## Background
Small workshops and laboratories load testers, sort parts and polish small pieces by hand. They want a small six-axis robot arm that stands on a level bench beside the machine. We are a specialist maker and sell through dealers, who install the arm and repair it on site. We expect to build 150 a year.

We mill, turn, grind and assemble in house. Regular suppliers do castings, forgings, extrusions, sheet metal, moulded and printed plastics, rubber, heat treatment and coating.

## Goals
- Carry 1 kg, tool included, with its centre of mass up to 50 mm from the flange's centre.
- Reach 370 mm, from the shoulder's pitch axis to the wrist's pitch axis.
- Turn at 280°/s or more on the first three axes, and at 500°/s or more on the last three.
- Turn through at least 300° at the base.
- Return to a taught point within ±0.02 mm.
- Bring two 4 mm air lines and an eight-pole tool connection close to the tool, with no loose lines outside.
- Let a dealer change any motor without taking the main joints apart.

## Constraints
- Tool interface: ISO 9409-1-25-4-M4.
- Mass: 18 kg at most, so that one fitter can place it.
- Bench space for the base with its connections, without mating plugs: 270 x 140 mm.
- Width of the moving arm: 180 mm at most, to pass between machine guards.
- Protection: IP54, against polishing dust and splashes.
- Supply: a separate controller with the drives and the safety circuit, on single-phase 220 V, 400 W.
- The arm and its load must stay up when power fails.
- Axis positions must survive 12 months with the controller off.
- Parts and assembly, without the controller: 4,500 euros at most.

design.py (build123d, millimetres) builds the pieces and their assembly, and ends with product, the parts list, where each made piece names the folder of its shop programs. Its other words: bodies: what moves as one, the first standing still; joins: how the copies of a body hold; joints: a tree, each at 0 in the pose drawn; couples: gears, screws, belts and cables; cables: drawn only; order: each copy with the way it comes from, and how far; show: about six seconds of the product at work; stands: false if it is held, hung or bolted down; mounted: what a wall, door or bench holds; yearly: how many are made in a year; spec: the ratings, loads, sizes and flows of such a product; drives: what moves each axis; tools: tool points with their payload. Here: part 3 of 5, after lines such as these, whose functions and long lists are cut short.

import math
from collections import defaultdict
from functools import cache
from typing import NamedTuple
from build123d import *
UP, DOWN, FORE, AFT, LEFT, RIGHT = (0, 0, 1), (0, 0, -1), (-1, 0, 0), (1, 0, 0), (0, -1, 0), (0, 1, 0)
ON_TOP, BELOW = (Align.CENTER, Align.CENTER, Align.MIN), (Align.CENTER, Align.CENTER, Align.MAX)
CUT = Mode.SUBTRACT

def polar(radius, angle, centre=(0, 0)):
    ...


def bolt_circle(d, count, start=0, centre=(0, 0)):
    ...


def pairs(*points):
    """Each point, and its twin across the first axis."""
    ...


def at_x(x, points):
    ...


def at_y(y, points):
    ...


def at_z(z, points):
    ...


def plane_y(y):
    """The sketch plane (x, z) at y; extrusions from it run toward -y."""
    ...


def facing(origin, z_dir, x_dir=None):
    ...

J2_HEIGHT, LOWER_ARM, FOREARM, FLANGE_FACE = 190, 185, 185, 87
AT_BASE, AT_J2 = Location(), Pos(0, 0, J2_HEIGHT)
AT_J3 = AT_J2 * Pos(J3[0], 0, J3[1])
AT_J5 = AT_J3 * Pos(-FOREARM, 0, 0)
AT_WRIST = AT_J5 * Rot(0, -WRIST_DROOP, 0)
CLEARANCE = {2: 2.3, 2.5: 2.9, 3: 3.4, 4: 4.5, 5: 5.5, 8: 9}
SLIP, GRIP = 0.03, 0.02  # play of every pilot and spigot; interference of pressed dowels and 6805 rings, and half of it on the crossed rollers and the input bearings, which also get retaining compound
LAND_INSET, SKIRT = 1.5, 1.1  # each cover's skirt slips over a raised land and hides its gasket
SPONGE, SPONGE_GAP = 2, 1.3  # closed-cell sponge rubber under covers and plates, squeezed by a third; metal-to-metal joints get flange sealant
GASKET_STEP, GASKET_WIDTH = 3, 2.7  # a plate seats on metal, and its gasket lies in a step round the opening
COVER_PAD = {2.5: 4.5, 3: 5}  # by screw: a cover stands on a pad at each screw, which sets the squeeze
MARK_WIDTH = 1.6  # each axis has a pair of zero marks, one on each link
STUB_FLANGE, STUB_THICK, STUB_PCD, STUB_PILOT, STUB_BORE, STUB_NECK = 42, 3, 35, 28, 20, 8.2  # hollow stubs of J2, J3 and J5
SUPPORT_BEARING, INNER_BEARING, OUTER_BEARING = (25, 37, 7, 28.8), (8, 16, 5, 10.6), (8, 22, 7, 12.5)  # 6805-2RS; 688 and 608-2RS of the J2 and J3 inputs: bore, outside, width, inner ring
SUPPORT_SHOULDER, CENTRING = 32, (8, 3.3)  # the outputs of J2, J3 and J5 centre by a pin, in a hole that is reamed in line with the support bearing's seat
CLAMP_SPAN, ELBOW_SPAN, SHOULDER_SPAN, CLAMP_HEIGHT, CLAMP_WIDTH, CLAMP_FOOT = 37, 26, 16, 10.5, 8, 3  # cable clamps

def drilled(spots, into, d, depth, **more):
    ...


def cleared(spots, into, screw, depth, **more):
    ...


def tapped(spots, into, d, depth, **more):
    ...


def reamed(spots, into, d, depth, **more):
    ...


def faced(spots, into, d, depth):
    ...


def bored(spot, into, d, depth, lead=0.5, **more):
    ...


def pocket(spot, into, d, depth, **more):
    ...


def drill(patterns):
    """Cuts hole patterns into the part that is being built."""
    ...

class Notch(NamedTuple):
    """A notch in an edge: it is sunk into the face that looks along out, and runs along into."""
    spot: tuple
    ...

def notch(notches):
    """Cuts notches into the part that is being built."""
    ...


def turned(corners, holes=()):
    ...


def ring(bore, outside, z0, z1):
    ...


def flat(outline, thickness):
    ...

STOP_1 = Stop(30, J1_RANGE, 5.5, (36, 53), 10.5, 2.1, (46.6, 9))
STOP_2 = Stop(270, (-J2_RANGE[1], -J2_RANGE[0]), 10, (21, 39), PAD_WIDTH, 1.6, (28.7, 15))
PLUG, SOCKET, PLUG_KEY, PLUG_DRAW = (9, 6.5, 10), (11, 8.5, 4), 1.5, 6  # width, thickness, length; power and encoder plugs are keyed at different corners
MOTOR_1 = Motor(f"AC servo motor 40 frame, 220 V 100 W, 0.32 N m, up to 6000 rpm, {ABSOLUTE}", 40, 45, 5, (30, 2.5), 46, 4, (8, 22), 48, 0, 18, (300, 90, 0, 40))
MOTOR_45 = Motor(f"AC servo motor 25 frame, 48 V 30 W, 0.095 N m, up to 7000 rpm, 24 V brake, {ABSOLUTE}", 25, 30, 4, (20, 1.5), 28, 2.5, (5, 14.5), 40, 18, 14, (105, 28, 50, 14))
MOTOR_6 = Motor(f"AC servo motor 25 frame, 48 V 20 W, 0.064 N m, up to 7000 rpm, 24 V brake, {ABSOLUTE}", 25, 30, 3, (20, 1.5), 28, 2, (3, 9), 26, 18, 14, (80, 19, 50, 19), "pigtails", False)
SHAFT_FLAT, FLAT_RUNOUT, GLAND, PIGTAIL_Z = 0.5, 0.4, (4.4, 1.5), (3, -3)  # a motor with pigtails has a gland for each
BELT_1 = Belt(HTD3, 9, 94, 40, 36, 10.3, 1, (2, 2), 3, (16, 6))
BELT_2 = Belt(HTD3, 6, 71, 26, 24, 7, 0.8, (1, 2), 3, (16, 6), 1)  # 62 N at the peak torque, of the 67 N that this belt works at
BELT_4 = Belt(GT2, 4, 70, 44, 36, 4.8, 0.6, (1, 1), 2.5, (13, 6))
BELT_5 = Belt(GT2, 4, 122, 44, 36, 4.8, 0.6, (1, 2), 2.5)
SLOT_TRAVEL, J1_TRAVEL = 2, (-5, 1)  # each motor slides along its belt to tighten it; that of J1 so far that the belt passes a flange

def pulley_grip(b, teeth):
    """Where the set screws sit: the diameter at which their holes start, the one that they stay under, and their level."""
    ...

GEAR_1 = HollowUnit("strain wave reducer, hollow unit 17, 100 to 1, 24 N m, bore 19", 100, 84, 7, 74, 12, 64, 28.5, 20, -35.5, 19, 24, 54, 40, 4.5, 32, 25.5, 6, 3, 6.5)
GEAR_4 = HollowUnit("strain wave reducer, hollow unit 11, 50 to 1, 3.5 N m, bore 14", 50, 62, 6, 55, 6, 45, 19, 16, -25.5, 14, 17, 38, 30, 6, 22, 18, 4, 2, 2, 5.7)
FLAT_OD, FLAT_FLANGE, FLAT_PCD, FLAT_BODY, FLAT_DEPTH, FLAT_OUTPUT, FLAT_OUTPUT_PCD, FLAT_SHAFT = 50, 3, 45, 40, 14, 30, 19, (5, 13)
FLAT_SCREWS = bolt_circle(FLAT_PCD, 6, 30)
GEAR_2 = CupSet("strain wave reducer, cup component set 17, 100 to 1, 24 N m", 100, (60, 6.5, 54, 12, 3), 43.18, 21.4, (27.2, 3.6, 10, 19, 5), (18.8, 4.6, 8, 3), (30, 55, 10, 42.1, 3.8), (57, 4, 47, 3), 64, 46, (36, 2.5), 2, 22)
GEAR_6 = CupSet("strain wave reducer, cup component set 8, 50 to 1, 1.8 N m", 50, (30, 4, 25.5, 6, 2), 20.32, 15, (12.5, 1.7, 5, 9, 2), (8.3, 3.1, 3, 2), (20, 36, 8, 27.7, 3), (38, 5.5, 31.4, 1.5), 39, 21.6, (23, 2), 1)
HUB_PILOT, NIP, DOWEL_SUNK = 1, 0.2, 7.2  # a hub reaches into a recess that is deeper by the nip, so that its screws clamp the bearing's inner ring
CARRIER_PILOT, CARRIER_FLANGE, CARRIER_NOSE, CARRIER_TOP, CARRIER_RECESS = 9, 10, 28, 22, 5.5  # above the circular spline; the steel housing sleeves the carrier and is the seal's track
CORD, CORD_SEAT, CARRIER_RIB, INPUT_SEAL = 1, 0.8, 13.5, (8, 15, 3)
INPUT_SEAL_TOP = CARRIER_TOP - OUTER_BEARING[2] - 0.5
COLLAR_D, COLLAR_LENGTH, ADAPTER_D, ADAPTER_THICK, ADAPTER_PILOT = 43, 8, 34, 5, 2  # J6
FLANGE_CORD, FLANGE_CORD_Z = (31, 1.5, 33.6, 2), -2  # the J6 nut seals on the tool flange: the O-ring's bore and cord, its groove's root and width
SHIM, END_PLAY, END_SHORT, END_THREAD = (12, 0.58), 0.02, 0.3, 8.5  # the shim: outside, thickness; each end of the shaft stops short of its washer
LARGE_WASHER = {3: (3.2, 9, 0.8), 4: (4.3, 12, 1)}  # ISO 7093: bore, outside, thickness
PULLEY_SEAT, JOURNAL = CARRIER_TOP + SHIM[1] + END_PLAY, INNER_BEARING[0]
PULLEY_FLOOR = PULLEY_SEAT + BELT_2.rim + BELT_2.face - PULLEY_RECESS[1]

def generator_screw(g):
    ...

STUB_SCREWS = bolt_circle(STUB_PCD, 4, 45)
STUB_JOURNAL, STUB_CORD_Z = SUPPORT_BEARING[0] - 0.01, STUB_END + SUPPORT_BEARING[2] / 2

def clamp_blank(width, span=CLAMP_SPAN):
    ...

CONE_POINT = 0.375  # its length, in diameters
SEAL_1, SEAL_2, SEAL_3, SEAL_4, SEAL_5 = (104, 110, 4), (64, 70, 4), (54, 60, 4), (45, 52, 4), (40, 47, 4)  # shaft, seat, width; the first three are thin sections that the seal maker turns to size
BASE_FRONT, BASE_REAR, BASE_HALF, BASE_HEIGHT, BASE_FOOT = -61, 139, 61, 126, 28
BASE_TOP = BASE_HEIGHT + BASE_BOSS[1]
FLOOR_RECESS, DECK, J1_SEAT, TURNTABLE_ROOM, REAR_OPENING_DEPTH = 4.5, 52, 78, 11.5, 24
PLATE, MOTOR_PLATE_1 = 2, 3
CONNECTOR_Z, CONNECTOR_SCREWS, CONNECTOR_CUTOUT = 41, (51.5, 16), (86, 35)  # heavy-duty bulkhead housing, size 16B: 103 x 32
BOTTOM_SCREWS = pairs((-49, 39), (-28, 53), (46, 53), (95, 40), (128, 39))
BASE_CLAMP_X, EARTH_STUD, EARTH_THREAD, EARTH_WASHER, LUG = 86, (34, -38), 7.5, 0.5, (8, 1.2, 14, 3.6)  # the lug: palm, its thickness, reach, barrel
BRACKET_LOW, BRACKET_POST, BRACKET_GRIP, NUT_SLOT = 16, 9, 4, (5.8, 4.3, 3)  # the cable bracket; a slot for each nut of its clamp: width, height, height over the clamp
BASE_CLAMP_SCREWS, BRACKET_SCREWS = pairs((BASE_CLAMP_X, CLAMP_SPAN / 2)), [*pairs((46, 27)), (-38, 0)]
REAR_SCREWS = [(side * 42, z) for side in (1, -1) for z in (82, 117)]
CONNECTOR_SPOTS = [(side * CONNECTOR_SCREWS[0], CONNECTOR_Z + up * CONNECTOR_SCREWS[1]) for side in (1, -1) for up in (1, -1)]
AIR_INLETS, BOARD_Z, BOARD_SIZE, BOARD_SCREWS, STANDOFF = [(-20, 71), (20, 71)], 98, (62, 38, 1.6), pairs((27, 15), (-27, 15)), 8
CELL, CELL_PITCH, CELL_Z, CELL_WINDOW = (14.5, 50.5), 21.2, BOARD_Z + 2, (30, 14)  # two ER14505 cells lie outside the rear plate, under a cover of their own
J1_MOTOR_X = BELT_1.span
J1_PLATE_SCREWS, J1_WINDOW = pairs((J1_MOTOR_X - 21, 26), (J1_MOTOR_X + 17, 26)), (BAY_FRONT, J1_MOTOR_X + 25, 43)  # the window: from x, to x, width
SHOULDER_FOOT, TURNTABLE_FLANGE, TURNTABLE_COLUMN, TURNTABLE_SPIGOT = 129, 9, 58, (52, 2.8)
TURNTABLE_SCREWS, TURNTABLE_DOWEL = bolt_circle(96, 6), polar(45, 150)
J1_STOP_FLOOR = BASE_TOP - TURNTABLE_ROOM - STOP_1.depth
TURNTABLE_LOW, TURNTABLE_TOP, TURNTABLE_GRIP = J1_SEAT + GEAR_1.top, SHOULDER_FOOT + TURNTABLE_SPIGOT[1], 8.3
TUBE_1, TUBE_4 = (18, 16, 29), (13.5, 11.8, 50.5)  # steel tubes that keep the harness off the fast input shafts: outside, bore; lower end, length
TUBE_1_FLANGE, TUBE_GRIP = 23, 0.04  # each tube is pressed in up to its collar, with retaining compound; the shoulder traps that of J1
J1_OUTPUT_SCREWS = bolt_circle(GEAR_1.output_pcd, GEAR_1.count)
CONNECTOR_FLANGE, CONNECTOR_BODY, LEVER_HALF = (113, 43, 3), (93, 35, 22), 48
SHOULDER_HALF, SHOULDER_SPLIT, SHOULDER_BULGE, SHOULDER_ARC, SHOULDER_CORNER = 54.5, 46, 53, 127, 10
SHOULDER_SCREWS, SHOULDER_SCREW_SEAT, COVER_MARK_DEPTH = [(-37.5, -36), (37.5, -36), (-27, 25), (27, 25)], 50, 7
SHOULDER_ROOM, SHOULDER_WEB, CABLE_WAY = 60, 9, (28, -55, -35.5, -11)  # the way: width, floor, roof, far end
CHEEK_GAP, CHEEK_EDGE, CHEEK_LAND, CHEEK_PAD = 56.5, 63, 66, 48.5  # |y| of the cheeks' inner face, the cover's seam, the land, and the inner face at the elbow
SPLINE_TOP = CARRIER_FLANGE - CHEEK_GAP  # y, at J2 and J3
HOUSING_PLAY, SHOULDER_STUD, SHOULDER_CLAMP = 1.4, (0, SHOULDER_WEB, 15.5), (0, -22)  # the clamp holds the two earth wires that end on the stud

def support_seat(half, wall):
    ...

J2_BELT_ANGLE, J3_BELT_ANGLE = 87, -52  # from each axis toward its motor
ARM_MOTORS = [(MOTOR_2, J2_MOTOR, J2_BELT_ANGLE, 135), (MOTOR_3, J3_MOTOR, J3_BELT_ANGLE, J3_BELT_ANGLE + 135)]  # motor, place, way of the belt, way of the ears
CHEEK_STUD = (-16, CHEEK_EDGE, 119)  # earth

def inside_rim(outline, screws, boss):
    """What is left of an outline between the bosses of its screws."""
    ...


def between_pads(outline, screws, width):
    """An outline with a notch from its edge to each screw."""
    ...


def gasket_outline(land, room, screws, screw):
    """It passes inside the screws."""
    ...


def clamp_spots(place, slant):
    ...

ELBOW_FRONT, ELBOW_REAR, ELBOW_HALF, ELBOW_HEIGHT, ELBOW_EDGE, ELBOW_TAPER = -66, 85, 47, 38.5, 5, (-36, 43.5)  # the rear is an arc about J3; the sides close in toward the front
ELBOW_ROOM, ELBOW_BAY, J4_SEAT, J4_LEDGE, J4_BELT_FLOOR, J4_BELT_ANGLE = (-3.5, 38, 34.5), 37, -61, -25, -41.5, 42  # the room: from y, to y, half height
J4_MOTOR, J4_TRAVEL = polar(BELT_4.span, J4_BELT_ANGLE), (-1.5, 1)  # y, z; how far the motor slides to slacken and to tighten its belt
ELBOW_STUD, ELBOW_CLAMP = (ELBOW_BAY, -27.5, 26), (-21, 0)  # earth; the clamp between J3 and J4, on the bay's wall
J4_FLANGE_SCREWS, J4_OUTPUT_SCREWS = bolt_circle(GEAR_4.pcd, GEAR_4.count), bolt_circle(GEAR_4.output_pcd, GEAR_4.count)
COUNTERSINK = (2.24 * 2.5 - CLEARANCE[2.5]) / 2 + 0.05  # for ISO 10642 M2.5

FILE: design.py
# ---------------------------------------------------------------- forearm, about J5
FORE_REAR, FORE_HEIGHT, FORE_NOSE, FORE_KNEE, FORE_FACE, FORE_EDGE = 118, 39.5, 35, 27, 47.3, 3
FORK_GAP, FORK_CROTCH, FORK_COVER = 26, 61, 5
FORE_SEAM, FORE_LAND, FORE_WALL, FORE_RIM, FORE_SCREW_SEAT = 31, 33, 1.8, 4, 43
FORE_SCREWS = [(-30, 0), *pairs((23, 35), (77.7, 36), (114.3, 23.3))]
FORE_ROOM, J5_PLATE_SEAT, J5_BELT_ANGLE, FORE_CLAMP = (66, 101, 32.5), 29.5, -12, (39, 10)  # the room: from x, to x, half height
J4_FACE = FOREARM + J4_SEAT - GEAR_4.top
J5_MOTOR = polar(BELT_5.span, J5_BELT_ANGLE)
J5_PLATE_SCREWS, J5_PLATE = [(63.5, J5_MOTOR[1]), (104.5, J5_MOTOR[1])], (84, 51, 29)  # middle x, length, height
FORK_COVER_SCREWS, FORK_HOLE = pairs((0, 29)), 38
FOREARM_MARKS = [Notch((FORE_REAR, 0, FORE_HEIGHT), UP, FORE, 1.5, 6.5), Notch((0, -FORK_GAP, FORE_NOSE + 1), RIGHT, DOWN, 4, 1.6)]  # zero marks of J4 and J5
USER_PROFILE, USER_HALF, USER_SLOPE, USER_WINDOW_DEPTH = (59.5, 99, 111, 15), 21, 12, 10  # front, ridge and rear x, height of the ridge
USER_SCREWS, USER_SCREW_SEAT, USER_SOCKET, USER_PORTS = pairs((63.5, 16.5), (104.5, 16.5)), 3, (75.5, 6), [(79, -10), (92, -10)]
PORT_FACE = (12, 1.4)  # each M5 port's seat takes a fitting of 10 across flats: diameter, depth at its middle
FLANGE_RELIEF = (GEAR_4.od + 1, 3.6, 0.5)  # the forearm's room round the J4 gear's flange: diameter, depth, and what its printed covers keep off besides
TUBE_4_TONGUE, TIE = 6, (3.6, 1.2, (6.4, 6.2, 4.6))  # half the J4 tube runs on into the forearm, and the harness is tied to it; the tie: width, thickness, head


def user_top(x):
    return FORE_HEIGHT + USER_PROFILE[3] - (USER_PROFILE[1] - x) * math.tan(math.radians(USER_SLOPE))


USER_NORMAL = (-math.sin(math.radians(USER_SLOPE)), 0, math.cos(math.radians(USER_SLOPE)))
USER_SOCKET_AT = (*USER_SOCKET, user_top(USER_SOCKET[0]))
PORT_SEATS = [(x, y, round(user_top(x) - PORT_FACE[1], 1)) for x, y in USER_PORTS]
FOREARM_HOLES = [pocket((FORE_REAR, 0, 0), FORE, *FLANGE_RELIEF[:2]),
                 pocket((FORE_REAR - FLANGE_RELIEF[1], 0, 0), FORE, SEAL_4[1], SEAL_4[2], lead=0.5),
                 pocket((FORE_REAR, 0, 0), FORE, GEAR_4.body + 2, FORE_REAR - J4_FACE - 0.7),
                 pocket((FORE_REAR, 0, 0), FORE, GEAR_4.output + SLIP, FORE_REAR - J4_FACE),
                 pocket((J4_FACE, 0, 0), FORE, GEAR_4.shaft + 2, 2.5),
                 reamed([(J4_FACE - 2.5, 0, 0)], FORE, TUBE_4[0], J4_FACE - 2.5 - FORE_ROOM[1], through=True),
                 cleared(at_x(J4_FACE, J4_OUTPUT_SCREWS), FORE, 3, J4_FACE - FORE_ROOM[1]),
                 pocket((FORK_CROTCH, 0, 0), AFT, FORK_HOLE, FORE_ROOM[0] - FORK_CROTCH, through=True),  # the driver reaches the J4 screws through this
                 pocket((0, -FORE_LAND, 0), RIGHT, FLAT_OD + 0.6, FORE_LAND - FORE_SEAM),
                 bored((0, -FORE_SEAM, 0), RIGHT, FLAT_BODY, FORE_SEAM - FORK_GAP, through=True),
                 tapped(at_y(-FORE_SEAM, FLAT_SCREWS), RIGHT, 2.5, FORE_SEAM - FORK_GAP, through=True),
                 tapped(at_y(-J5_PLATE_SEAT, J5_PLATE_SCREWS), RIGHT, 2.5, 5),
                 bored((0, -FORE_SEAM, 0), RIGHT, STUB_PILOT, FORE_SEAM + FORE_LAND, lead=0, through=True),  # in line with the gear's seat
                 pocket((0, FORE_LAND, 0), LEFT, STUB_PILOT - 0.4, 1, lead=0.7),
                 tapped(at_y(FORE_LAND, STUB_SCREWS + clamp_spots(FORE_CLAMP, 90)), LEFT, 3, FORE_LAND - FORK_GAP, through=True),
                 *[tapped(at_y(side * FORE_LAND, FORE_SCREWS), (0, -side, 0), 2.5, 4.7) for side in (1, -1)],
                 tapped(at_z(FORE_HEIGHT, USER_SCREWS), DOWN, 2.5, 5.7)]
FOREARM_JIG_HOLES = [tapped(at_x(FORK_CROTCH, FORK_COVER_SCREWS), AFT, 2.5, FORE_ROOM[0] - FORK_CROTCH + 0.5, through=True)]
USER_PLATE_HOLES = [*[cleared([(x, y, FORE_HEIGHT + USER_PROFILE[3])], DOWN, 2.5, USER_PROFILE[3], head=(5, USER_PROFILE[3] - USER_SCREW_SEAT)) for x, y in USER_SCREWS],
                    *[faced([(x, y, z + 3)], DOWN, PORT_FACE[0], 3) for x, y, z in PORT_SEATS],
                    *[tapped([seat], DOWN, 5, seat[2] - FORE_HEIGHT, through=True) for seat in PORT_SEATS]]
USER_PLATE_JIG_HOLES = [tapped([USER_SOCKET_AT], tuple(-Vector(USER_NORMAL)), 12, 12, through=True)]


@cache
def forearm_outline(inset=0.0):
    """A round nose that widens to the full height."""
    angle = math.degrees(math.atan2(FORE_HEIGHT, FORE_KNEE) + math.acos(FORE_NOSE / math.hypot(FORE_KNEE, FORE_HEIGHT)))
    knee = FORE_KNEE + inset * math.tan(math.radians(angle - 90) / 2)
    with BuildSketch() as outline:
        with BuildLine():
            nose = ThreePointArc(polar(FORE_NOSE - inset, angle), (inset - FORE_NOSE, 0), polar(FORE_NOSE - inset, -angle))
            Polyline(nose @ 1, (knee, inset - FORE_HEIGHT), (FORE_REAR - inset, inset - FORE_HEIGHT), (FORE_REAR - inset, FORE_HEIGHT - inset), (knee, FORE_HEIGHT - inset), nose @ 0)
        make_face()
        fillet([v for v in outline.vertices() if abs(v.X - knee) < 0.01], 100 - inset)
        fillet(outline.vertices().group_by(Axis.X)[-1], max(FORE_EDGE + 0.5 - inset, 1))
    return outline.sketch


def forearm_room():
    return inside_rim(forearm_outline(FORE_RIM), FORE_SCREWS, 4.2)


def user_window(grow=0):
    with BuildSketch() as window:
        with Locations(((FORE_ROOM[0] + FORE_ROOM[1]) / 2, 0)):
            RectangleRounded(30 + 2 * grow, 34 + 2 * grow, 5.2 + grow)
    return window.sketch


def fork_opening(grow=0):
    with BuildSketch() as opening:
        Circle(FORK_HOLE / 2 + grow)
    return opening.sketch


def make_forearm():
    with BuildPart() as fork:
        extrude(Plane.XZ * forearm_outline(), amount=FORE_SEAM, both=True)
        extrude(Plane.XZ * forearm_outline(LAND_INSET), amount=FORE_LAND, both=True)
        with Locations((FORK_CROTCH, 0, 0)):
            Box(100, 2 * FORK_GAP, 100, align=(Align.MAX, Align.CENTER, Align.CENTER), mode=CUT)
        with BuildSketch(Plane.XZ):
            with Locations(((FORE_ROOM[0] + FORE_ROOM[1]) / 2, 0)):
                RectangleRounded(FORE_ROOM[1] - FORE_ROOM[0], 2 * FORE_ROOM[2], 5.2)
        extrude(amount=FORE_LAND, both=True, mode=CUT)
        with BuildSketch(plane_y(-J5_PLATE_SEAT)):
            with Locations((J5_PLATE[0], J5_MOTOR[1])):
                RectangleRounded(J5_PLATE[1] + SLOT_TRAVEL + 0.6, J5_PLATE[2] + 1.4, 3.2)
        extrude(amount=FORE_LAND - J5_PLATE_SEAT, mode=CUT)
        extrude(Plane.XY.offset(FORE_HEIGHT) * user_window(GASKET_STEP), amount=-SPONGE_GAP, mode=CUT)
        extrude(Plane.XY.offset(FORE_HEIGHT) * user_window(), amount=-USER_WINDOW_DEPTH, mode=CUT)
        drill(FOREARM_HOLES + FOREARM_JIG_HOLES)
        notch(FOREARM_MARKS)
    return fork.part


def make_forearm_cover():
    with BuildPart() as cover:
        extrude(plane_y(-FORE_SEAM) * forearm_outline(), amount=FORE_FACE - FORE_SEAM, dir=LEFT)
        fillet(cover.edges().group_by(Axis.Y)[0], FORE_EDGE)
        extrude(plane_y(-FORE_SEAM) * forearm_outline(SKIRT), amount=FORE_LAND - FORE_SEAM, dir=LEFT, mode=CUT)
        extrude(plane_y(-FORE_LAND) * between_pads(forearm_outline(SKIRT), FORE_SCREWS, COVER_PAD[2.5]), amount=SPONGE_GAP, dir=LEFT, mode=CUT)
        extrude(plane_y(-FORE_SEAM) * forearm_room(), amount=FORE_FACE - FORE_WALL - FORE_SEAM, dir=LEFT, mode=CUT)
        drill([cleared(at_y(-FORE_FACE, FORE_SCREWS), RIGHT, 2.5, FORE_FACE - FORE_SEAM, head=(5, FORE_FACE - FORE_SCREW_SEAT)),
               pocket((FORE_REAR, 0, 0), FORE, FLANGE_RELIEF[0] + 2 * FLANGE_RELIEF[2], FLANGE_RELIEF[1])])
    return cover.part


def forearm_gasket_outline():
    return gasket_outline(forearm_outline(LAND_INSET), forearm_room(), FORE_SCREWS, 2.5)


def make_forearm_gasket():
    return flat(forearm_gasket_outline(), SPONGE)


def make_fork_cover():
    with BuildPart() as cover:
        with Locations((FORK_CROTCH, 0, 0)):
            Box(FORK_COVER, 2 * FORK_GAP - 0.6, 2 * FORE_HEIGHT - 0.4, align=(Align.MAX, Align.CENTER, Align.CENTER))
        fillet(cover.edges().group_by(Axis.X)[0].filter_by(Axis.Y), FORK_COVER - 1)
        extrude(Plane.YZ.offset(FORK_CROTCH) * fork_opening(GASKET_STEP), amount=-SPONGE_GAP, mode=CUT)
        drill([cleared(at_x(FORK_CROTCH - FORK_COVER, FORK_COVER_SCREWS), AFT, 2.5, FORK_COVER, head=(5, 3))])
    return cover.part


def j5_plate_outline():
    with BuildSketch() as outline:
        with Locations((J5_PLATE[0], J5_MOTOR[1])):
            RectangleRounded(*J5_PLATE[1:], 3.2)
        with Locations(J5_MOTOR):
            Circle(MOTOR_45.pilot[0] / 2 + 0.1, mode=CUT)
        with Locations(*J5_PLATE_SCREWS):
            SlotCenterToCenter(SLOT_TRAVEL, CLEARANCE[2.5], mode=CUT)
    return outline.sketch


J5_EARS = bolt_circle(MOTOR_45.pcd, 2, 135, J5_MOTOR)
J5_PLATE_HOLES = [cleared(at_z(PLATE, J5_EARS), DOWN, 2.5, PLATE, lead=COUNTERSINK)]


def make_j5_motor_plate():
    with BuildPart() as plate:
        extrude(j5_plate_outline(), amount=PLATE)
        drill(J5_PLATE_HOLES)
    return plate.part


TUBE_4_SHANK = TUBE_4[0] - 0.1
TUBE_4_SECTION = [(TUBE_4[1], -TUBE_4_TONGUE, 0.3), (TUBE_4_SHANK, -TUBE_4_TONGUE), (TUBE_4_SHANK, 0), (TUBE_4[0] + TUBE_GRIP, 0.5), (TUBE_4[0] + TUBE_GRIP, 4.5), (TUBE_4[0] + 3, 4.5), (TUBE_4[0] + 3, 5.5),
                  (TUBE_4_SHANK, 5.5), (TUBE_4_SHANK, TUBE_4[2]), (TUBE_4[1], TUBE_4[2], 0.5)]  # both mouths are polished


def make_j4_cable_tube():
    """z = 0 on the forearm's wall."""
    with BuildPart() as tube:
        add(turned(TUBE_4_SECTION))
        with Locations((0, 0, -FLAT_RUNOUT)):
            Box(TUBE_4[0], TUBE_4[0], TUBE_4_TONGUE, align=(Align.MIN, Align.CENTER, Align.MAX), mode=CUT)
    return tube.part


def make_cable_tie():
    """Drawn tight round the tube's tongue and the harness, with its tail cut off."""
    wide, thick, (long, across, high) = TIE
    tongue = TUBE_4_SHANK / 2
    with BuildPart() as tie:
        with Locations((0, tongue + high / 2, 0)):
            Box(long, high, across)
        for grow, mode in ((thick, Mode.ADD), (0, CUT)):
            with BuildSketch():
                with BuildLine():
                    back = ThreePointArc((0, tongue + grow), (-tongue - grow, 0), (0, -tongue - grow))
                    ThreePointArc(back @ 1, (TUBE_4[1] / 2 + grow, 0), back @ 0)
                make_face()
            extrude(amount=wide / 2, both=True, mode=mode)
    return tie.part


def make_user_plate():
    front, ridge, rear, _ = USER_PROFILE
    with BuildPart() as plate:
        with BuildSketch(Plane.XZ) as wedge:
            Polygon((front, FORE_HEIGHT), (rear, FORE_HEIGHT), (ridge, user_top(ridge)), (front, user_top(front)), align=None)
            fillet(wedge.vertices().sort_by(Axis.Y)[-2:], 1.5)
        extrude(amount=USER_HALF, both=True)
        drill(USER_PLATE_HOLES + USER_PLATE_JIG_HOLES)
    return plate.part


SOCKET_GROOVES, PORT_PLUG_HEAD = (3, 5, 7), 4  # levels of the grooves round the tool socket; height of a plug's head


def make_tool_socket():
    with BuildPart() as socket:
        add(turned([(0, -12), (9, -12), (9, -7), (12, -7), (12, 0), (14.5, 0), (14.5, 9.5, 0.6), (11, 9.5), (11, 4), (8, 4), (8, 8.5), (0, 8.5)]))
        with Locations((0, 0, 8.5)):
            with PolarLocations(2.7, 8):
                Cylinder(0.45, 4, align=BELOW, mode=CUT)
        for z in SOCKET_GROOVES:
            add(ring(13.7, 15, z, z + 0.8), mode=CUT)
    return socket.part


def make_port_plug():
    with BuildPart() as plug:
        add(turned([(0, -3.5), (5, -3.5, 0.4), (5, 0), (7.5, 0), (7.5, PORT_PLUG_HEAD, 0.4), (0, PORT_PLUG_HEAD)]))
        with BuildSketch(Plane.XY.offset(PORT_PLUG_HEAD)):
            RegularPolygon(1.25, 6, major_radius=False)
        extrude(amount=-2, mode=CUT)
    return plug.part


def make_push_in_fitting():
    with BuildPart() as fitting:
        add(turned([(2.5, -4), (5, -4, 0.4), (5, 0), (9.8, 0), (9.8, 14.5), (8, 14.5), (8, 16.7), (4, 16.7), (4, 1.7), (2.5, 1.7)]))
        with BuildSketch():
            RegularPolygon(5, 6, major_radius=False, rotation=30)
            Circle(3, mode=CUT)
        extrude(amount=4)
    return fitting.part


# ---------------------------------------------------------------- wrist, about J5; the flange looks along -x
WRIST_HALF, WRIST_HEIGHT, WRIST_FRONT, WRIST_CHAMFER, WRIST_EDGE = 25, 36.3, 45.8, (31.5, 22.5), 0.8  # the chamfer runs from x at the top to z at the front
WRIST_BOSS, WRIST_BOSS_FLAT, WRIST_BOSS_END, WRIST_BOSS_BLEND = 48, 22, 73.5, 1.5
WRIST_COVER_FACE, WRIST_COVER_SEAT, WRIST_COVER_INSET, WRIST_COVER_SCREWS = 24.5, 21, 2, pairs((-36.5, 17), (21.5, 21.5))
WRIST_ROOM, WRIST_FLOOR, WRIST_COVER_SPIGOT, WRIST_COVER_BOSS = 54, -13.5, 19, (42, 16.2)
WRIST_WEB, GUIDE_SCREW_X = (1.2, 13.2, 17), -3  # a web spans the front half of the cover's bore and carries the cable guide: its edge's x, from y, to y

SPLINE_6 = WRIST_BOSS_END + COLLAR_LENGTH + GEAR_6.end  # from J5 to the seat of the J6 circular spline
LOCK_X, LOCK_ANGLES, LOCK_SEAT, LOCK_DRAW = 66.5, (45, 135, 225, 315), 1.5, 0.15  # four cone points lock the J6 housing; their seats lie further out, so they draw its collar onto the boss
LOCK_Z, LOCK_TOP = SPLINE_6 - LOCK_X, (GEAR_6.case - SLIP) / 2 - LOCK_SEAT + LOCK_DRAW + 3 * (0.5 - CONE_POINT) + 5
KEY_X, KEY_TIP = 48, 17.5  # a dowel in the wrist's wall keys the housing
WRIST_MARKS = [Notch((0, -WRIST_HALF, WRIST_HEIGHT), UP, RIGHT, 1.1, 4.5)]  # zero mark of J5
J5_OUTPUT_Y = FLAT_DEPTH - FORE_SEAM
WRIST_HOLES = [pocket((0, -WRIST_HALF, 0), RIGHT, SEAL_5[1], SEAL_5[2], lead=0.5),
               pocket((0, -WRIST_HALF, 0), RIGHT, FLAT_BODY + 2, WRIST_HALF + J5_OUTPUT_Y - 0.8),
               pocket((0, -WRIST_HALF, 0), RIGHT, FLAT_OUTPUT + 0.5, WRIST_HALF + J5_OUTPUT_Y),
               reamed([(0, WRIST_FLOOR, 0)], LEFT, CENTRING[0], WRIST_FLOOR - J5_OUTPUT_Y, through=True),
               tapped(at_y(WRIST_COVER_SEAT, WRIST_COVER_SCREWS), LEFT, 2.5, 5.5),
               bored((-WRIST_BOSS_END, 0, 0), AFT, GEAR_6.case, 50)]
WRIST_JIG_HOLES = [cleared(at_y(WRIST_FLOOR, bolt_circle(FLAT_OUTPUT_PCD, 6)), LEFT, 2.5, WRIST_FLOOR - J5_OUTPUT_Y, lead=COUNTERSINK),
                   *[tapped([(-LOCK_X, *polar(WRIST_BOSS / 2, a))], (0, *polar(-1, a)), 3, 4.6, through=True) for a in LOCK_ANGLES],
                   reamed([(-KEY_X, -WRIST_HALF, 0)], RIGHT, 2 - GRIP, WRIST_HALF - GEAR_6.case / 2 + 0.1, through=True)]
WRIST_COVER_HOLES = [support_seat(WRIST_COVER_FACE, 0)[0], pocket((0, WRIST_COVER_FACE, 0), LEFT, SUPPORT_SHOULDER, WRIST_COVER_FACE - WRIST_WEB[2]),
                     drilled(at_y(WRIST_WEB[2], [spot for spot in bolt_circle(FLAT_OUTPUT_PCD, 6) if spot[0] < 0]), LEFT, 6, WRIST_WEB[2] - WRIST_WEB[1], through=True),  # the J5 screws go in through these
                     cleared(at_y(WRIST_COVER_FACE, WRIST_COVER_SCREWS), LEFT, 2.5, WRIST_COVER_FACE - WRIST_COVER_SEAT, head=(4.9, 2.3))]
WRIST_COVER_JIG_HOLES = [tapped([(GUIDE_SCREW_X, WRIST_WEB[2], 0)], LEFT, 2.5, WRIST_WEB[2] - WRIST_WEB[1], through=True)]


@cache
def wrist_outline(inset=0.0, front_inset=0.0):
    x, z = WRIST_CHAMFER
    high, front, ease = WRIST_HEIGHT - inset, WRIST_FRONT - inset - front_inset, 0.41 * inset
    with BuildSketch() as outline:
        with BuildLine():
            back = ThreePointArc((0, -high), (high, 0), (0, high))
            Polyline(back @ 1, (ease - x, high), (-front, z - ease + front_inset), (-front, ease - z - front_inset), (ease - x, -high), back @ 0)
        make_face()
        fillet([v for v in outline.vertices() if abs(v.X + x - ease) < 0.01], 12 - inset)
        if inset:
            fillet(outline.vertices().group_by(Axis.X)[0], 5.2)
    return outline.sketch


def wrist_boss():
    """Round with two flats, and blended into the wrist's front."""
    radius, foot = WRIST_BOSS / 2, WRIST_FRONT + WRIST_BOSS_BLEND
    with BuildPart() as boss:
        with BuildSketch():
            with BuildLine():
                blend = TangentArc((-foot, radius), (-WRIST_FRONT, radius + WRIST_BOSS_BLEND), tangent=(1, 0))
                Polyline(blend @ 1, (-WRIST_FRONT, 0), (-WRIST_BOSS_END, 0), (-WRIST_BOSS_END, radius), blend @ 0)
            make_face()
        revolve(axis=Axis.X)
        Box(4 * WRIST_BOSS, WRIST_BOSS + 0.2, 2 * WRIST_BOSS_FLAT, mode=Mode.INTERSECT)
    return boss.part


def make_wrist_body():
    with BuildPart() as wrist:
        extrude(Plane.XZ * wrist_outline(), amount=WRIST_HALF, both=True)
        chamfer(wrist.edges().group_by(Axis.Y)[0] + wrist.edges().group_by(Axis.Y)[-1], WRIST_EDGE)
        add(wrist_boss())
        extrude(plane_y(WRIST_HALF) * wrist_outline(WRIST_COVER_INSET - 0.2, 2), amount=WRIST_HALF - WRIST_COVER_SEAT, dir=LEFT, mode=CUT)
        with BuildSketch(plane_y(WRIST_COVER_SEAT)):
            Circle(WRIST_ROOM / 2)
            with Locations((-14, 0)):
                RectangleRounded(28, 36, 5.2)
        extrude(amount=WRIST_COVER_SEAT - WRIST_FLOOR, mode=CUT)
        drill(WRIST_HOLES + WRIST_JIG_HOLES)
        notch(WRIST_MARKS)
    return wrist.part


def circle_segment(d, side):
    """What lies on one side of the web's edge."""
    with BuildSketch() as segment:
        Circle(d / 2)
        with Locations((WRIST_WEB[0], 0)):
            Rectangle(d, d + 1, align=(side, Align.CENTER), mode=Mode.INTERSECT)
    return segment.sketch


def make_wrist_cover():
    with BuildPart() as cover:
        extrude(plane_y(WRIST_COVER_SEAT) * wrist_outline(WRIST_COVER_INSET, 2), amount=WRIST_COVER_FACE - WRIST_COVER_SEAT, dir=RIGHT)
        for d, y in ((WRIST_ROOM - 2 * SLIP, WRIST_COVER_SPIGOT), WRIST_COVER_BOSS):
            with BuildSketch(plane_y(WRIST_COVER_SEAT)):
                Circle(d / 2)
            extrude(amount=WRIST_COVER_SEAT - y)
        with BuildSketch(plane_y(WRIST_COVER_BOSS[1])):
            add(circle_segment(WRIST_COVER_BOSS[0], Align.MAX))
        extrude(amount=WRIST_COVER_BOSS[1] - WRIST_WEB[1])
        with BuildSketch(plane_y(WRIST_WEB[2])) as opening:  # the pigtails come up through this
            add(circle_segment(SUPPORT_SHOULDER, Align.MIN))
            fillet([v for v in opening.vertices() if abs(v.Y) > 1], 3.2)
        extrude(amount=WRIST_WEB[2] - WRIST_WEB[1], mode=CUT)
        drill(WRIST_COVER_HOLES + WRIST_COVER_JIG_HOLES)
    return cover.part


J6_TWIST = 15  # the gear's screws fall between the motor's
ADAPTER_RELIEF = 0.8  # the adapter bears on the circular spline only, and the flexspline's rim runs free in this recess
ADAPTER_SECTION = [(GEAR_6.room, 0), (ADAPTER_D - SLIP, 0, 0.3), (ADAPTER_D - SLIP, ADAPTER_THICK, 0.3), (MOTOR_6.pilot[0], ADAPTER_THICK, 0.3),
                   (MOTOR_6.pilot[0], ADAPTER_RELIEF), (GEAR_6.room, ADAPTER_RELIEF)]
ADAPTER_SCREW_SEAT = ADAPTER_THICK - 2.2
ADAPTER_HOLES = [cleared(at_z(ADAPTER_THICK, GEAR_6.spline_screws), DOWN, 2, ADAPTER_THICK, head=(4.1, ADAPTER_THICK - ADAPTER_SCREW_SEAT)),
                 tapped(at_z(ADAPTER_THICK, bolt_circle(MOTOR_6.pcd, 2, 45 - J6_TWIST)), DOWN, 2, ADAPTER_THICK, through=True)]
J6_MARK, J6_KEY = 225 - J6_TWIST, 270 - J6_TWIST  # the collar's zero mark and the key's notch
J6_NOTCHES = [Notch((*polar(COLLAR_D / 2, J6_MARK), GEAR_6.end), (*polar(1, J6_MARK), 0), UP, 1.1, 2.5),
              Notch((*polar((GEAR_6.case - SLIP) / 2, J6_KEY), GEAR_6.spline[1] + ADAPTER_PILOT), (*polar(1, J6_KEY), 0), DOWN, 3.1, 4.5, 2 + SLIP)]
# Tool flange ISO 9409-1-25-4-M4, z = 0 on its face; tools centre in the 16 H7 recess or on the 31.5 h8 spigot
TOOL_FACE, TOOL_PCD, TOOL_RECESS, TOOL_SPIGOT, TOOL_RIM, TOOL_MARK = 31.5, 25, (16, 4.2), 3.7, 5, (3.5, 4.1)
TOOL_BACK, TOOL_BODY, TOOL_STEP = SPLINE_6 - GEAR_6.bearing_low - FLANGE_FACE, FLANGE_CORD[0], 0.6
TOOL_HUB_FLOOR = TOOL_BACK + HUB_PILOT + NIP
TOOL_SECTION = [(0, TOOL_HUB_FLOOR), (GEAR_6.rollers[0] + SLIP, TOOL_HUB_FLOOR), (GEAR_6.rollers[0] + SLIP, TOOL_BACK), (GEAR_6.collar[0], TOOL_BACK), (GEAR_6.collar[0], TOOL_BACK + TOOL_STEP),
                (TOOL_BODY, TOOL_BACK + TOOL_STEP, 0.6), (TOOL_BODY, -TOOL_RIM), (COLLAR_D, -TOOL_RIM, 0.2), (COLLAR_D, -TOOL_SPIGOT), (TOOL_FACE, -TOOL_SPIGOT), (TOOL_FACE, 0, 0.3), (TOOL_RECESS[0], 0, 0.5),
                (TOOL_RECESS[0], -TOOL_RECESS[1]), (0, -TOOL_RECESS[1])]
TOOL_HOLES = [tapped(at_z(0, bolt_circle(TOOL_PCD, 4, 45)), DOWN, 4, 6), reamed([(0, TOOL_PCD / 2, 0)], DOWN, 4, 5),
              tapped(at_z(TOOL_HUB_FLOOR, bolt_circle(GEAR_6.boss[3], 6, J6_TWIST)), UP, 2, -TOOL_RECESS[1] - TOOL_HUB_FLOOR, through=True)]
# The J6 motor's pigtails leave its rear, so they go ahead of the module into the wrist. They are pinched in a guide on the wrist's cover, and lie in a loose coil on its disc, which takes up the swing of J5
J6_STACK = GEAR_6.spline[1] + ADAPTER_THICK
GUIDE_FOOT, GUIDE_GRIP, GUIDE_LIP = WRIST_WEB[2], 4.4, 3  # the lip hangs over the web's edge, and keys the guide
GUIDE_D, GUIDE_DISC, GUIDE_BAND, GUIDE_WINDOW = STUB_BORE - 1, (48, 38.2, 39.4), (21, 32), (3, 10, 22)  # the disc: diameter, from y, to y; the window: from x, length, width
PIGTAIL_X, PIGTAIL_SLIT = 5.5, 1.9
WRIST_CLAMP_WIDTH, INLINE_BACK, INLINE_LIP, INLINE_PITCH = 18, 6, 1.2, SOCKET[0] + 0.2  # the clamp on the forearm pinches them too, and holds their sockets


def make_motor_adapter():
    return turned(ADAPTER_SECTION, ADAPTER_HOLES)


def make_tool_flange():
    with BuildPart() as flange:
        add(turned(TOOL_SECTION, TOOL_HOLES))
        with BuildSketch(Plane.XY.offset(-TOOL_MARK[1])):  # zero mark of J6
            with Locations(polar(COLLAR_D / 2, 45)):
                SlotOverall(2 * TOOL_MARK[0], MARK_WIDTH, rotation=45)
        extrude(amount=TOOL_RIM, mode=CUT)
    return flange.part


def make_wrist_cable_guide():
    disc, low, top = GUIDE_DISC
    with BuildPart() as guide:
        for d, y in ((GUIDE_D, GUIDE_FOOT), (disc, low)):
            with BuildSketch(plane_y(top)):
                Circle(d / 2)
                with Locations((GUIDE_WINDOW[0], 0)):
                    RectangleRounded(*GUIDE_WINDOW[1:], 1, align=(Align.MIN, Align.CENTER), mode=CUT)
            extrude(amount=top - y)
        with BuildSketch(plane_y(GUIDE_BAND[1])):
            Circle(GUIDE_D / 2)
            with Locations(*[(PIGTAIL_X - PIGTAIL_SLIT / 2 - 0.1, z) for z in PIGTAIL_Z]):
                Rectangle(GUIDE_D, PIGTAIL_SLIT, align=(Align.MIN, Align.CENTER), mode=CUT)
        extrude(amount=GUIDE_BAND[1] - GUIDE_BAND[0])
        with Locations((GUIDE_WINDOW[0], GUIDE_FOOT, 0)):
            Box(GUIDE_WINDOW[0] - WRIST_WEB[0] - 0.1, GUIDE_LIP, GUIDE_D - 2, align=(Align.MAX, Align.MAX, Align.CENTER))
        drill([cleared([(GUIDE_SCREW_X, top, 0)], LEFT, 2.5, top - GUIDE_FOOT, head=(5, top - GUIDE_FOOT - GUIDE_GRIP))])
    return guide.part


def make_wrist_cable_clamp():
    """The pigtails come in from +y; the lip at the other end keeps their sockets in."""
    mouth = INLINE_LIP - WRIST_CLAMP_WIDTH / 2
    with BuildPart() as clamp:
        add(clamp_blank(WRIST_CLAMP_WIDTH))
        with Locations((0, mouth, 0)):
            Box(2 * INLINE_PITCH, SOCKET[2] + INLINE_BACK + 0.2, SOCKET[1], align=(Align.CENTER, Align.MIN, Align.MIN), mode=CUT)
            Box(2 * INLINE_PITCH - 1.6, INLINE_LIP, SOCKET[1] - 0.7, align=(Align.CENTER, Align.MAX, Align.MIN), mode=CUT)
        with GridLocations(INLINE_PITCH, 1, 2, 1):
            Box(PIGTAIL_SLIT, WRIST_CLAMP_WIDTH, SOCKET[1], align=ON_TOP, mode=CUT)
    return clamp.part


# ---------------------------------------------------------------- where each copy sits, which body carries it, and when it goes in
PLACES, BODIES, JOINS = defaultdict(list), defaultdict(list), []
SCREW_NAMES = {"ISO4762": "Cap screw", "ISO7380": "Button screw", "ISO10642": "Countersunk screw", "ISO14581": "Flat head screw", "ISO4026": "Set screw", "ISO4027": "Cone point screw"}
FLIP, SPONGE_SQUEEZE = Rot(180, 0, 0), (SPONGE - SPONGE_GAP) / 2


def lift(z):
    return Pos(0, 0, z)


def on_x(x, y=0, z=0):
    """A frame with the axes (y, z) that looks aft."""
    return facing((x, y, z), AFT, RIGHT)


def on_y(y, x=0, z=0):
    """A frame with the axes (x, z) that looks toward the belts."""
    return facing((x, y, z), LEFT, AFT)


def point(frame, spot=(0, 0, 0)):
    return (frame * Pos(*spot)).position


def along(frame, way=UP):
    return point(frame, way) - frame.position


def fit(name, body, *places, pressed_in=None):
    """Notes copies of a piece on a body, and gives their names."""
    names = [f"{name}-{len(PLACES[name]) + k + 1}" for k in range(len(places))]
    PLACES[name] += places
    BODIES[body] += names
    JOINS.extend([copy, pressed_in, "press"] for copy in names if pressed_in)
    return names


def put(copies, way=None, travel=60):
    return {"put": copies, "from": list(way), "travel": travel} if way else {"put": copies}


def wound(name, body, frame):
    return {"put": fit(name, body, frame), "in_place": "wound"}  # an endless belt; it is tightened by its motor, whose screws are done up last


def group(name, steps, way, travel):
    return [{"group": name, "steps": steps}, put([f"@{name}"], way, travel)]


def screws(size, body, frame, spots, out=UP, travel=60):
    standard, thread = size.split()
    return put(fit(f"{SCREW_NAMES[standard]} {thread}", body, *[frame * facing(spot, out) for spot in spots]), along(frame, out), travel)


def set_screws(body, frame, z, hub, bore, d):
    length = min(max(3, int((hub - bore) / 2)), 5)
    return [screws(f"ISO4026 M{d}x{length}", body, frame * Rot(0, 0, angle), [(bore / 2 - sunk + length, 0, z)], AFT, 40) for angle, sunk in ((0, SHAFT_FLAT), (90, 0))]


def pulley_steps(name, b, teeth, body, frame, bore):
    _, under, z = pulley_grip(b, teeth)
    return [put(fit(name, body, frame), along(frame), 40), *set_screws(body, frame, z, under, bore, b.screw)]


def motor_parts(name, m, body, case, rotor_body, rotor):
    parts = ["case", "brake", "encoder"] if m.brake else ["case", "encoder"]
    return [copy for part in parts for copy in fit(f"{name} {part}", body, case)] + fit(f"{name} rotor", rotor_body, rotor)


def motor_steps(joint, name, m, b, body, case, pulley, plate=()):
    """A motor, its plate if it has one, and its pulley."""
    rotor = pulley * lift(-(pulley.position - case.position).length)
    return [put(motor_parts(name, m, body, case, f"{joint} motor", rotor)), *plate, *pulley_steps(f"{joint} motor pulley", b, b.driving, f"{joint} motor", pulley, m.shaft[0])]


def plug_steps(body, sockets, holders, way):
    """The power plug and the encoder plug come from way, and are pushed into their sockets."""
    return [{"put": fit(f"{kind} plug", body, socket, pressed_in=holder), "path": [list(along(socket) * PLUG_DRAW), list(along(socket) * PLUG_DRAW + Vector(way) * 50)]}
            for kind, socket, holder in zip(("Power", "Encoder"), sockets, holders)]


def motor_plugs(body, m, case, encoder, way):
    return plug_steps(body, [case * socket for socket in m.sockets], [encoder] * 2, way)


def bearing(name, outer_body, inner_body, frame, seat):
    return fit(f"{name} outer ring", outer_body, frame, pressed_in=seat) + fit(f"{name} inner ring", inner_body, frame)


def hollow_unit_steps(joint, u, b, fixed, moving, frame, belt, screw):
    pulley = belt * b.pulley(False)
    shaft = pulley * lift(u.sunk - b.half) * FLIP * lift(-u.low)
    return [put(fit(f"{joint} gear housing", fixed, frame) + fit(f"{joint} gear output", moving, frame) + fit(f"{joint} gear input", f"{joint} input", shaft)),
            put(fit(f"{joint} gear pulley", f"{joint} input", pulley), along(pulley), 30),
            screws(screw, f"{joint} input", pulley, at_z(u.sunk + u.web - b.half, bolt_circle(u.end_pcd, u.end_count)), travel=30)]


def housing_steps(joint, g, fixed, moving, frame):
    """Hub, crossed roller bearing and ring nut go in from the output's side."""
    seat, out = frame * lift(g.bearing_low), along(frame, DOWN)
    hub = [put(fit(f"{joint} output hub", moving, frame)),
           *[put(fit("Dowel 3x10", moving, frame * Pos(*spot, -g.cup - DOWEL_SUNK), pressed_in=f"{joint} output hub-1"), -out, 20) for spot in g.dowels]]
    return [put(fit(f"{joint} gear housing", fixed, frame)),
            *(group(f"{joint} hub", hub, out, 50) if g.dowels else [put(hub[0]["put"], out, 50)]),
            put(fit(f"{joint} roller bearing outer ring", fixed, seat, pressed_in=f"{joint} gear housing-1") +
                fit(f"{joint} roller bearing inner ring", moving, seat, pressed_in=f"{joint} output hub-1"), out, 40),
            put(fit(f"{joint} ring nut", fixed, seat), out, 30)]


def spline_steps(joint, g, fixed, moving, frame, length):
    boss = g.boss[1] - g.cup
    return [put(fit(f"{joint} flexspline", moving, frame), along(frame), 60),
            put(fit(f"{joint} clamp disc", moving, frame * lift(boss)), along(frame), 60),
            screws(f"ISO4762 M{g.boss[4]}x{length}", moving, frame, at_z(boss + g.disc, g.bolts), travel=80),
            put(fit(f"{joint} circular spline", fixed, frame), along(frame), 40)]


def generator_steps(joint, g, body, frame, way):
    return [put(fit(f"{joint} wave generator", body, frame), way, 30), *set_screws(body, frame, g.spline[1] + g.hub[1] / 2, g.hub[0], g.hub[2], g.hub[3])]


def end_screw_steps(standard, d, body, frame):
    """A large washer on the frame's z = 0, and its screw."""
    return [put(fit(f"Large washer M{d}", body, frame), along(frame), 30), screws(f"{standard} M{d}x8", body, frame, [(0, 0, LARGE_WASHER[d][2])], travel=30)]


def cartridge_steps(joint, g, b, link, axis, belt, length):
    """J2 and J3: the circular spline turns with the lower arm, the flexspline with the shoulder or the elbow."""
    frame, carrier, pulley = axis * on_y(SPLINE_TOP + g.spline[1]), axis * on_y(SPLINE_TOP), belt * b.pulley(False)
    shaft, body, seat = pulley * lift(-ARM_BELT), f"{joint} input", f"{joint} input carrier-1"
    generator = shaft * lift(-g.spline[1])
    spindle = [put(fit(f"{joint} input shaft", body, shaft)), *generator_steps(joint, g, body, generator, RIGHT), *end_screw_steps("ISO4762", generator_screw(g), body, generator * FLIP)]
    drive = [put(fit(f"{joint} input carrier", "lower arm", carrier)),
             put(bearing("Inner bearing", "lower arm", body, carrier * lift(CARRIER_RECESS), seat), RIGHT, 30),
             put(fit("Input seal", "lower arm", carrier * lift(INPUT_SEAL_TOP), pressed_in=seat), LEFT, 30),
             put(bearing("Outer bearing", "lower arm", body, carrier * lift(CARRIER_TOP - OUTER_BEARING[2]), seat), LEFT, 30),
             *group(f"{joint} shaft", spindle, RIGHT, 50),
             put(fit("Shim", body, shaft * lift(PULLEY_SEAT - SHIM[1])), LEFT, 30),
             put(fit(f"{joint} gear pulley", body, pulley), LEFT, 30),
             *end_screw_steps("ISO7380", 3, body, shaft * lift(PULLEY_FLOOR))]
    return [*group(f"{joint} housing", housing_steps(joint, g, "lower arm", link, frame), LEFT, 70),
            *spline_steps(joint, g, "lower arm", link, frame, length),
            put(fit(f"{joint} O-ring", "lower arm", carrier * lift(CORD_SEAT / 2)), LEFT, 30),
            *group(f"{joint} drive", drive, LEFT, 40),
            screws("ISO4762 M3x22", "lower arm", carrier, at_z(CARRIER_FLANGE, g.stack_screws))]


def stub_steps(joint, body, frame, standard):
    stub = [put(fit("Hollow stub", body, frame)), put(fit("Stub O-ring", body, frame * lift(STUB_CORD_Z)), LEFT, 20)]
    return [*group(f"{joint} stub", stub, RIGHT, 40), screws(f"{standard} M3x8", body, frame, at_z(STUB_THICK, STUB_SCREWS), travel=40)]


def lined_stub_steps(joint, frame):
    steps, liner = stub_steps(joint, "lower arm", frame, "ISO4762"), fit("Stub liner", "lower arm", frame)
    JOINS.append([*liner, f"Hollow stub-{len(PLACES['Hollow stub'])}", "snap"])
    return [*steps, put(liner, RIGHT, 40)]


def clamp_on(axis, y, place, slant=0):
    """A clamp's frame on the cable side."""
    return axis * on_y(y, *place) * Rot(0, 0, slant) * FLIP


def clamp_steps(name, body, frame, span=CLAMP_SPAN):
    return [put(fit(name, body, frame), along(frame), 50), screws("ISO4762 M3x8", body, frame, at_z(CLAMP_FOOT, bolt_circle(span, 2)), travel=50)]


def stud_lugs(stud, *ways):
    """The lugs on one earth stud, stacked on its washer, each turned its own way."""
    return [stud * lift(EARTH_WASHER + k * LUG[1]) * Rot(0, 0, way) for k, way in enumerate(ways)]


def earth_steps(body, lugs):
    out = along(lugs[0])
    return [put(fit("Earth washer", body, lugs[0] * FLIP), out, 70), *[put(fit("Earth lug", body, lug), out, 70) for lug in lugs], screws("ISO4762 M4x8", body, lugs[-1], [(0, 0, LUG[1])], travel=70)]


def pad_steps(name, body, seat, frame, stop, way):
    """A pad is glued to each end of the groove, which begins on the frame's z = 0."""
    pads = fit(name, body, *[frame * Rot(0, 0, end) * facing((stop.pad[0], side * stop.lug / 2, stop.depth / 2), (0, side, 0), AFT) for side, end in zip((-1, 1), stop.ends)])
    JOINS.extend([pad, seat, "glue"] for pad in pads)
    return [put(pads, way, 40)]


ARM_BELT = PULLEY_SEAT + BELT_2.half  # middle of the J2 and J3 belts, above the circular spline
WRIST_BELT = FORE_SEAM + FLAT_SHAFT[1] - BELT_5.half
AT_GEAR_1, AT_BELT_1, AT_MOTOR_1 = lift(J1_SEAT), lift(J1_SEAT + GEAR_1.low - BELT_1.half) * FLIP, Pos(J1_MOTOR_X, 0, DECK) * FLIP
AT_BELT_2, AT_BELT_3 = [axis * on_y(SPLINE_TOP - ARM_BELT) * Rot(0, 0, way) for axis, way in ((AT_J2, J2_BELT_ANGLE), (AT_J3, J3_BELT_ANGLE))]
AT_MOTOR_2, AT_MOTOR_3 = [AT_J2 * on_y(-CHEEK_GAP, *place) * Rot(0, 0, ears - 45) for _, place, _, ears in ARM_MOTORS]
AT_GEAR_4, AT_BELT_4 = AT_J3 * on_x(J4_SEAT) * FLIP, AT_J3 * on_x(J4_SEAT - GEAR_4.low - GEAR_4.sunk + BELT_4.half) * Rot(0, 0, J4_BELT_ANGLE)
AT_PLATE_4, AT_MOTOR_4 = AT_J3 * on_x(J4_LEDGE), AT_J3 * on_x(J4_LEDGE + PLATE, *J4_MOTOR) * Rot(0, 180, 0)
AT_GEAR_5, AT_BELT_5 = AT_J5 * on_y(-FORE_SEAM), AT_J5 * on_y(-WRIST_BELT) * Rot(0, 0, J5_BELT_ANGLE)
AT_PLATE_5, AT_MOTOR_5 = AT_J5 * on_y(-J5_PLATE_SEAT), AT_J5 * on_y(-J5_PLATE_SEAT, *J5_MOTOR) * Rot(0, 0, 90)
AT_MOTOR_6 = AT_WRIST * on_x(J6_STACK - SPLINE_6) * FLIP
AT_GENERATOR_6 = AT_MOTOR_6 * lift(J6_STACK) * FLIP
AT_GEAR_6, AT_FLANGE = AT_GENERATOR_6 * Rot(0, 0, J6_TWIST - 90), AT_WRIST * facing((-FLANGE_FACE, 0, 0), FORE, LEFT)
AT_REAR, AT_CONNECTOR = on_x(BASE_REAR + PLATE), on_x(BASE_REAR + PLATE, 0, CONNECTOR_Z)
AT_BOARD = AT_REAR * Pos(0, BOARD_Z, -STANDOFF) * Rot(0, 180, 0)
BASE_LUGS, SHOULDER_LUGS = stud_lugs(Pos(*EARTH_STUD, DECK) * FLIP, -15), stud_lugs(AT_J2 * facing(SHOULDER_STUD, RIGHT, AFT), 180, 0)
CHEEK_LUGS, ELBOW_LUGS = stud_lugs(AT_J2 * facing(CHEEK_STUD, RIGHT, AFT), 60, -10), stud_lugs(AT_J3 * on_x(*ELBOW_STUD), -90)
AT_ELBOW_CLAMP, AT_TUBE_4, AT_HATCH = AT_J3 * on_x(ELBOW_BAY, *ELBOW_CLAMP), AT_J5 * facing((FORE_ROOM[1], 0, 0), AFT, UP), AT_J3 * lift(ELBOW_HEIGHT - PLATE)
AT_CELLS = AT_REAR * Pos(0, CELL_Z, 0)
AT_INLINE = [AT_J5 * on_x(FORE_CLAMP[0] + WRIST_CLAMP_WIDTH / 2 - INLINE_LIP - SOCKET[2], FORE_LAND + SOCKET[1] / 2, FORE_CLAMP[1] + side * INLINE_PITCH / 2) * Rot(0, 0, 90) for side in (-1, 1)]
AT_SOCKET = AT_J5 * facing(USER_SOCKET_AT, USER_NORMAL, RIGHT)
AT_FITTINGS = [AT_J5 * Pos(x, y, FORE_HEIGHT) * FLIP for x, y in USER_PORTS]
BOTTOM_Z, IN_STEP = FLOOR_RECESS - PLATE, SPONGE_GAP + SPONGE_SQUEEZE


def base_steps():
    turntable = [put(fit("Turntable", "shoulder", AT_BASE)),
                 put(fit("J1 cable tube", "shoulder", AT_BASE, pressed_in="Turntable-1"), UP, 120),
                 put(fit("Dowel 6x16", "shoulder", Pos(*TURNTABLE_DOWEL, SHOULDER_FOOT - TURNTABLE_FLANGE), pressed_in="Turntable-1"), UP, 30)]
    return [put(fit("Base", "base", AT_BASE)),
            *pad_steps("Stop pad", "base", "Base-1", lift(J1_STOP_FLOOR), STOP_1, UP),
            *group("J1 gear", hollow_unit_steps("J1", GEAR_1, BELT_1, "base", "shoulder", AT_GEAR_1, AT_BELT_1, "ISO4762 M3x10"), UP, 110),
            screws("ISO4762 M3x14", "base", AT_GEAR_1, at_z(GEAR_1.flange, bolt_circle(GEAR_1.pcd, GEAR_1.count)), travel=70),
            put(fit("J1 seal", "base", lift(BASE_TOP - 0.5), pressed_in="Base-1"), UP, 20),
            *group("turntable", turntable, UP, 110),
            screws("ISO4762 M3x12", "shoulder", AT_BASE, at_z(TURNTABLE_LOW + TURNTABLE_GRIP, J1_OUTPUT_SCREWS))]


def shoulder_steps():
    shoulder = [put(fit("Shoulder", "shoulder", AT_J2)),
                put(fit("J2 seal", "shoulder", AT_J2 * on_y(-SHOULDER_HALF), pressed_in="Shoulder-1"), LEFT, 20),
                *cartridge_steps("J2", GEAR_2, BELT_2, "shoulder", AT_J2, AT_BELT_2, 30)]
    return [*group("shoulder", shoulder, UP, 30),
            screws("ISO4762 M4x16", "shoulder", AT_BASE, at_z(SHOULDER_FOOT - TURNTABLE_FLANGE, TURNTABLE_SCREWS), DOWN, 140)]

def wiring_steps():
    """The base still lies on its side. The harness comes tested, on its connector and with its contacts crimped; it is drawn up the J1 tube into the open shoulder, and on through each joint as that is built."""
    plate = [put(fit("J1 motor plate", "base", AT_MOTOR_1), DOWN, 30), screws("ISO4762 M4x8", "base", AT_MOTOR_1, at_z(MOTOR_PLATE_1, MOTOR_1.ears), travel=40)]
    unions = [AT_REAR * Pos(*spot) for spot in AIR_INLETS]
    panel = [put(fit("Rear plate", "base", on_x(BASE_REAR))),
             put(fit("Standoff", "base", *[AT_BOARD * Pos(x, y, -STANDOFF) for x, y in BOARD_SCREWS], pressed_in="Rear plate-1"), AFT, 20),
             put(fit("Air inlet", "base", *unions), AFT, 30),
             put(fit("Air inlet nut", "base", *[union * lift(-PLATE) * FLIP for union in unions]), FORE, 30),
             put(fit("Encoder board", "base", AT_BOARD), FORE, 30),
             screws("ISO7380 M3x6", "base", AT_BOARD, at_z(BOARD_SIZE[2], BOARD_SCREWS), travel=30)]
    bracket = [put(fit("Cable bracket", "base", AT_BASE)),
               put(fit("Lock nut M3", "base", *[Pos(*spot, BRACKET_LOW + NUT_SLOT[2]) for spot in BASE_CLAMP_SCREWS]), AFT, 20),
               put(fit("Cable clamp", "base", Pos(BASE_CLAMP_X, 0, BRACKET_LOW) * Rot(0, 0, 90) * FLIP), DOWN, 20),
               screws("ISO4762 M3x12", "base", AT_BASE, at_z(BRACKET_LOW - CLAMP_FOOT, BASE_CLAMP_SCREWS), DOWN, 30)]
    cover = [put(fit("Shoulder cover", "shoulder", AT_J2)),
             *pad_steps("J2 stop pad", "shoulder", "Shoulder cover-1", AT_J2 * on_y(SHOULDER_HALF), STOP_2, RIGHT),
             put(bearing("Support bearing", "shoulder", "lower arm", AT_J2 * on_y(SHOULDER_HALF), "Shoulder cover-1"), RIGHT, 20)]
    return [*group("J1 motor", motor_steps("J1", "J1 motor", MOTOR_1, BELT_1, "base", AT_MOTOR_1, AT_BELT_1 * BELT_1.pulley(True), plate), DOWN, 130),
            wound("J1 belt", "base", AT_BELT_1),
            screws("ISO4762 M4x8", "base", AT_BASE, at_z(DECK - MOTOR_PLATE_1, J1_PLATE_SCREWS), DOWN, 70),
            *motor_plugs("base", MOTOR_1, AT_MOTOR_1, "J1 motor encoder-1", AFT),
            *earth_steps("base", BASE_LUGS),
            *group("bracket", bracket, DOWN, 60),
            screws("ISO4762 M3x10", "base", AT_BASE, at_z(DECK - BRACKET_GRIP, BRACKET_SCREWS), DOWN, 70),
            put(fit("Rear gasket", "base", on_x(BASE_REAR - IN_STEP)), AFT, 20),
            *group("rear panel", panel, AFT, 30),
            screws("ISO7380 M3x8", "base", AT_REAR, at_z(0, REAR_SCREWS), travel=30),
            put([copy for part in ("housing", "insert", "lever") for copy in fit(f"Connector {part}", "base", AT_CONNECTOR)], AFT, 30),
            screws("ISO4762 M4x12", "base", AT_REAR, at_z(CONNECTOR_FLANGE[2], CONNECTOR_SPOTS)),
            put(fit("Bottom gasket", "base", lift(FLOOR_RECESS - SPONGE_SQUEEZE)), DOWN, 20),
            put(fit("Bottom plate", "base", lift(BOTTOM_Z)), DOWN, 30),
            screws("ISO7380 M3x8", "base", AT_BASE, at_z(BOTTOM_Z, BOTTOM_SCREWS), DOWN, 30),
            *earth_steps("shoulder", SHOULDER_LUGS),
            *clamp_steps("Shoulder cable clamp", "shoulder", clamp_on(AT_J2, SHOULDER_WEB, SHOULDER_CLAMP), SHOULDER_SPAN),
            *group("shoulder cover", cover, RIGHT, 30),
            screws("ISO4762 M3x10", "shoulder", AT_J2, at_y(SHOULDER_SCREW_SEAT, SHOULDER_SCREWS), RIGHT, 30)]
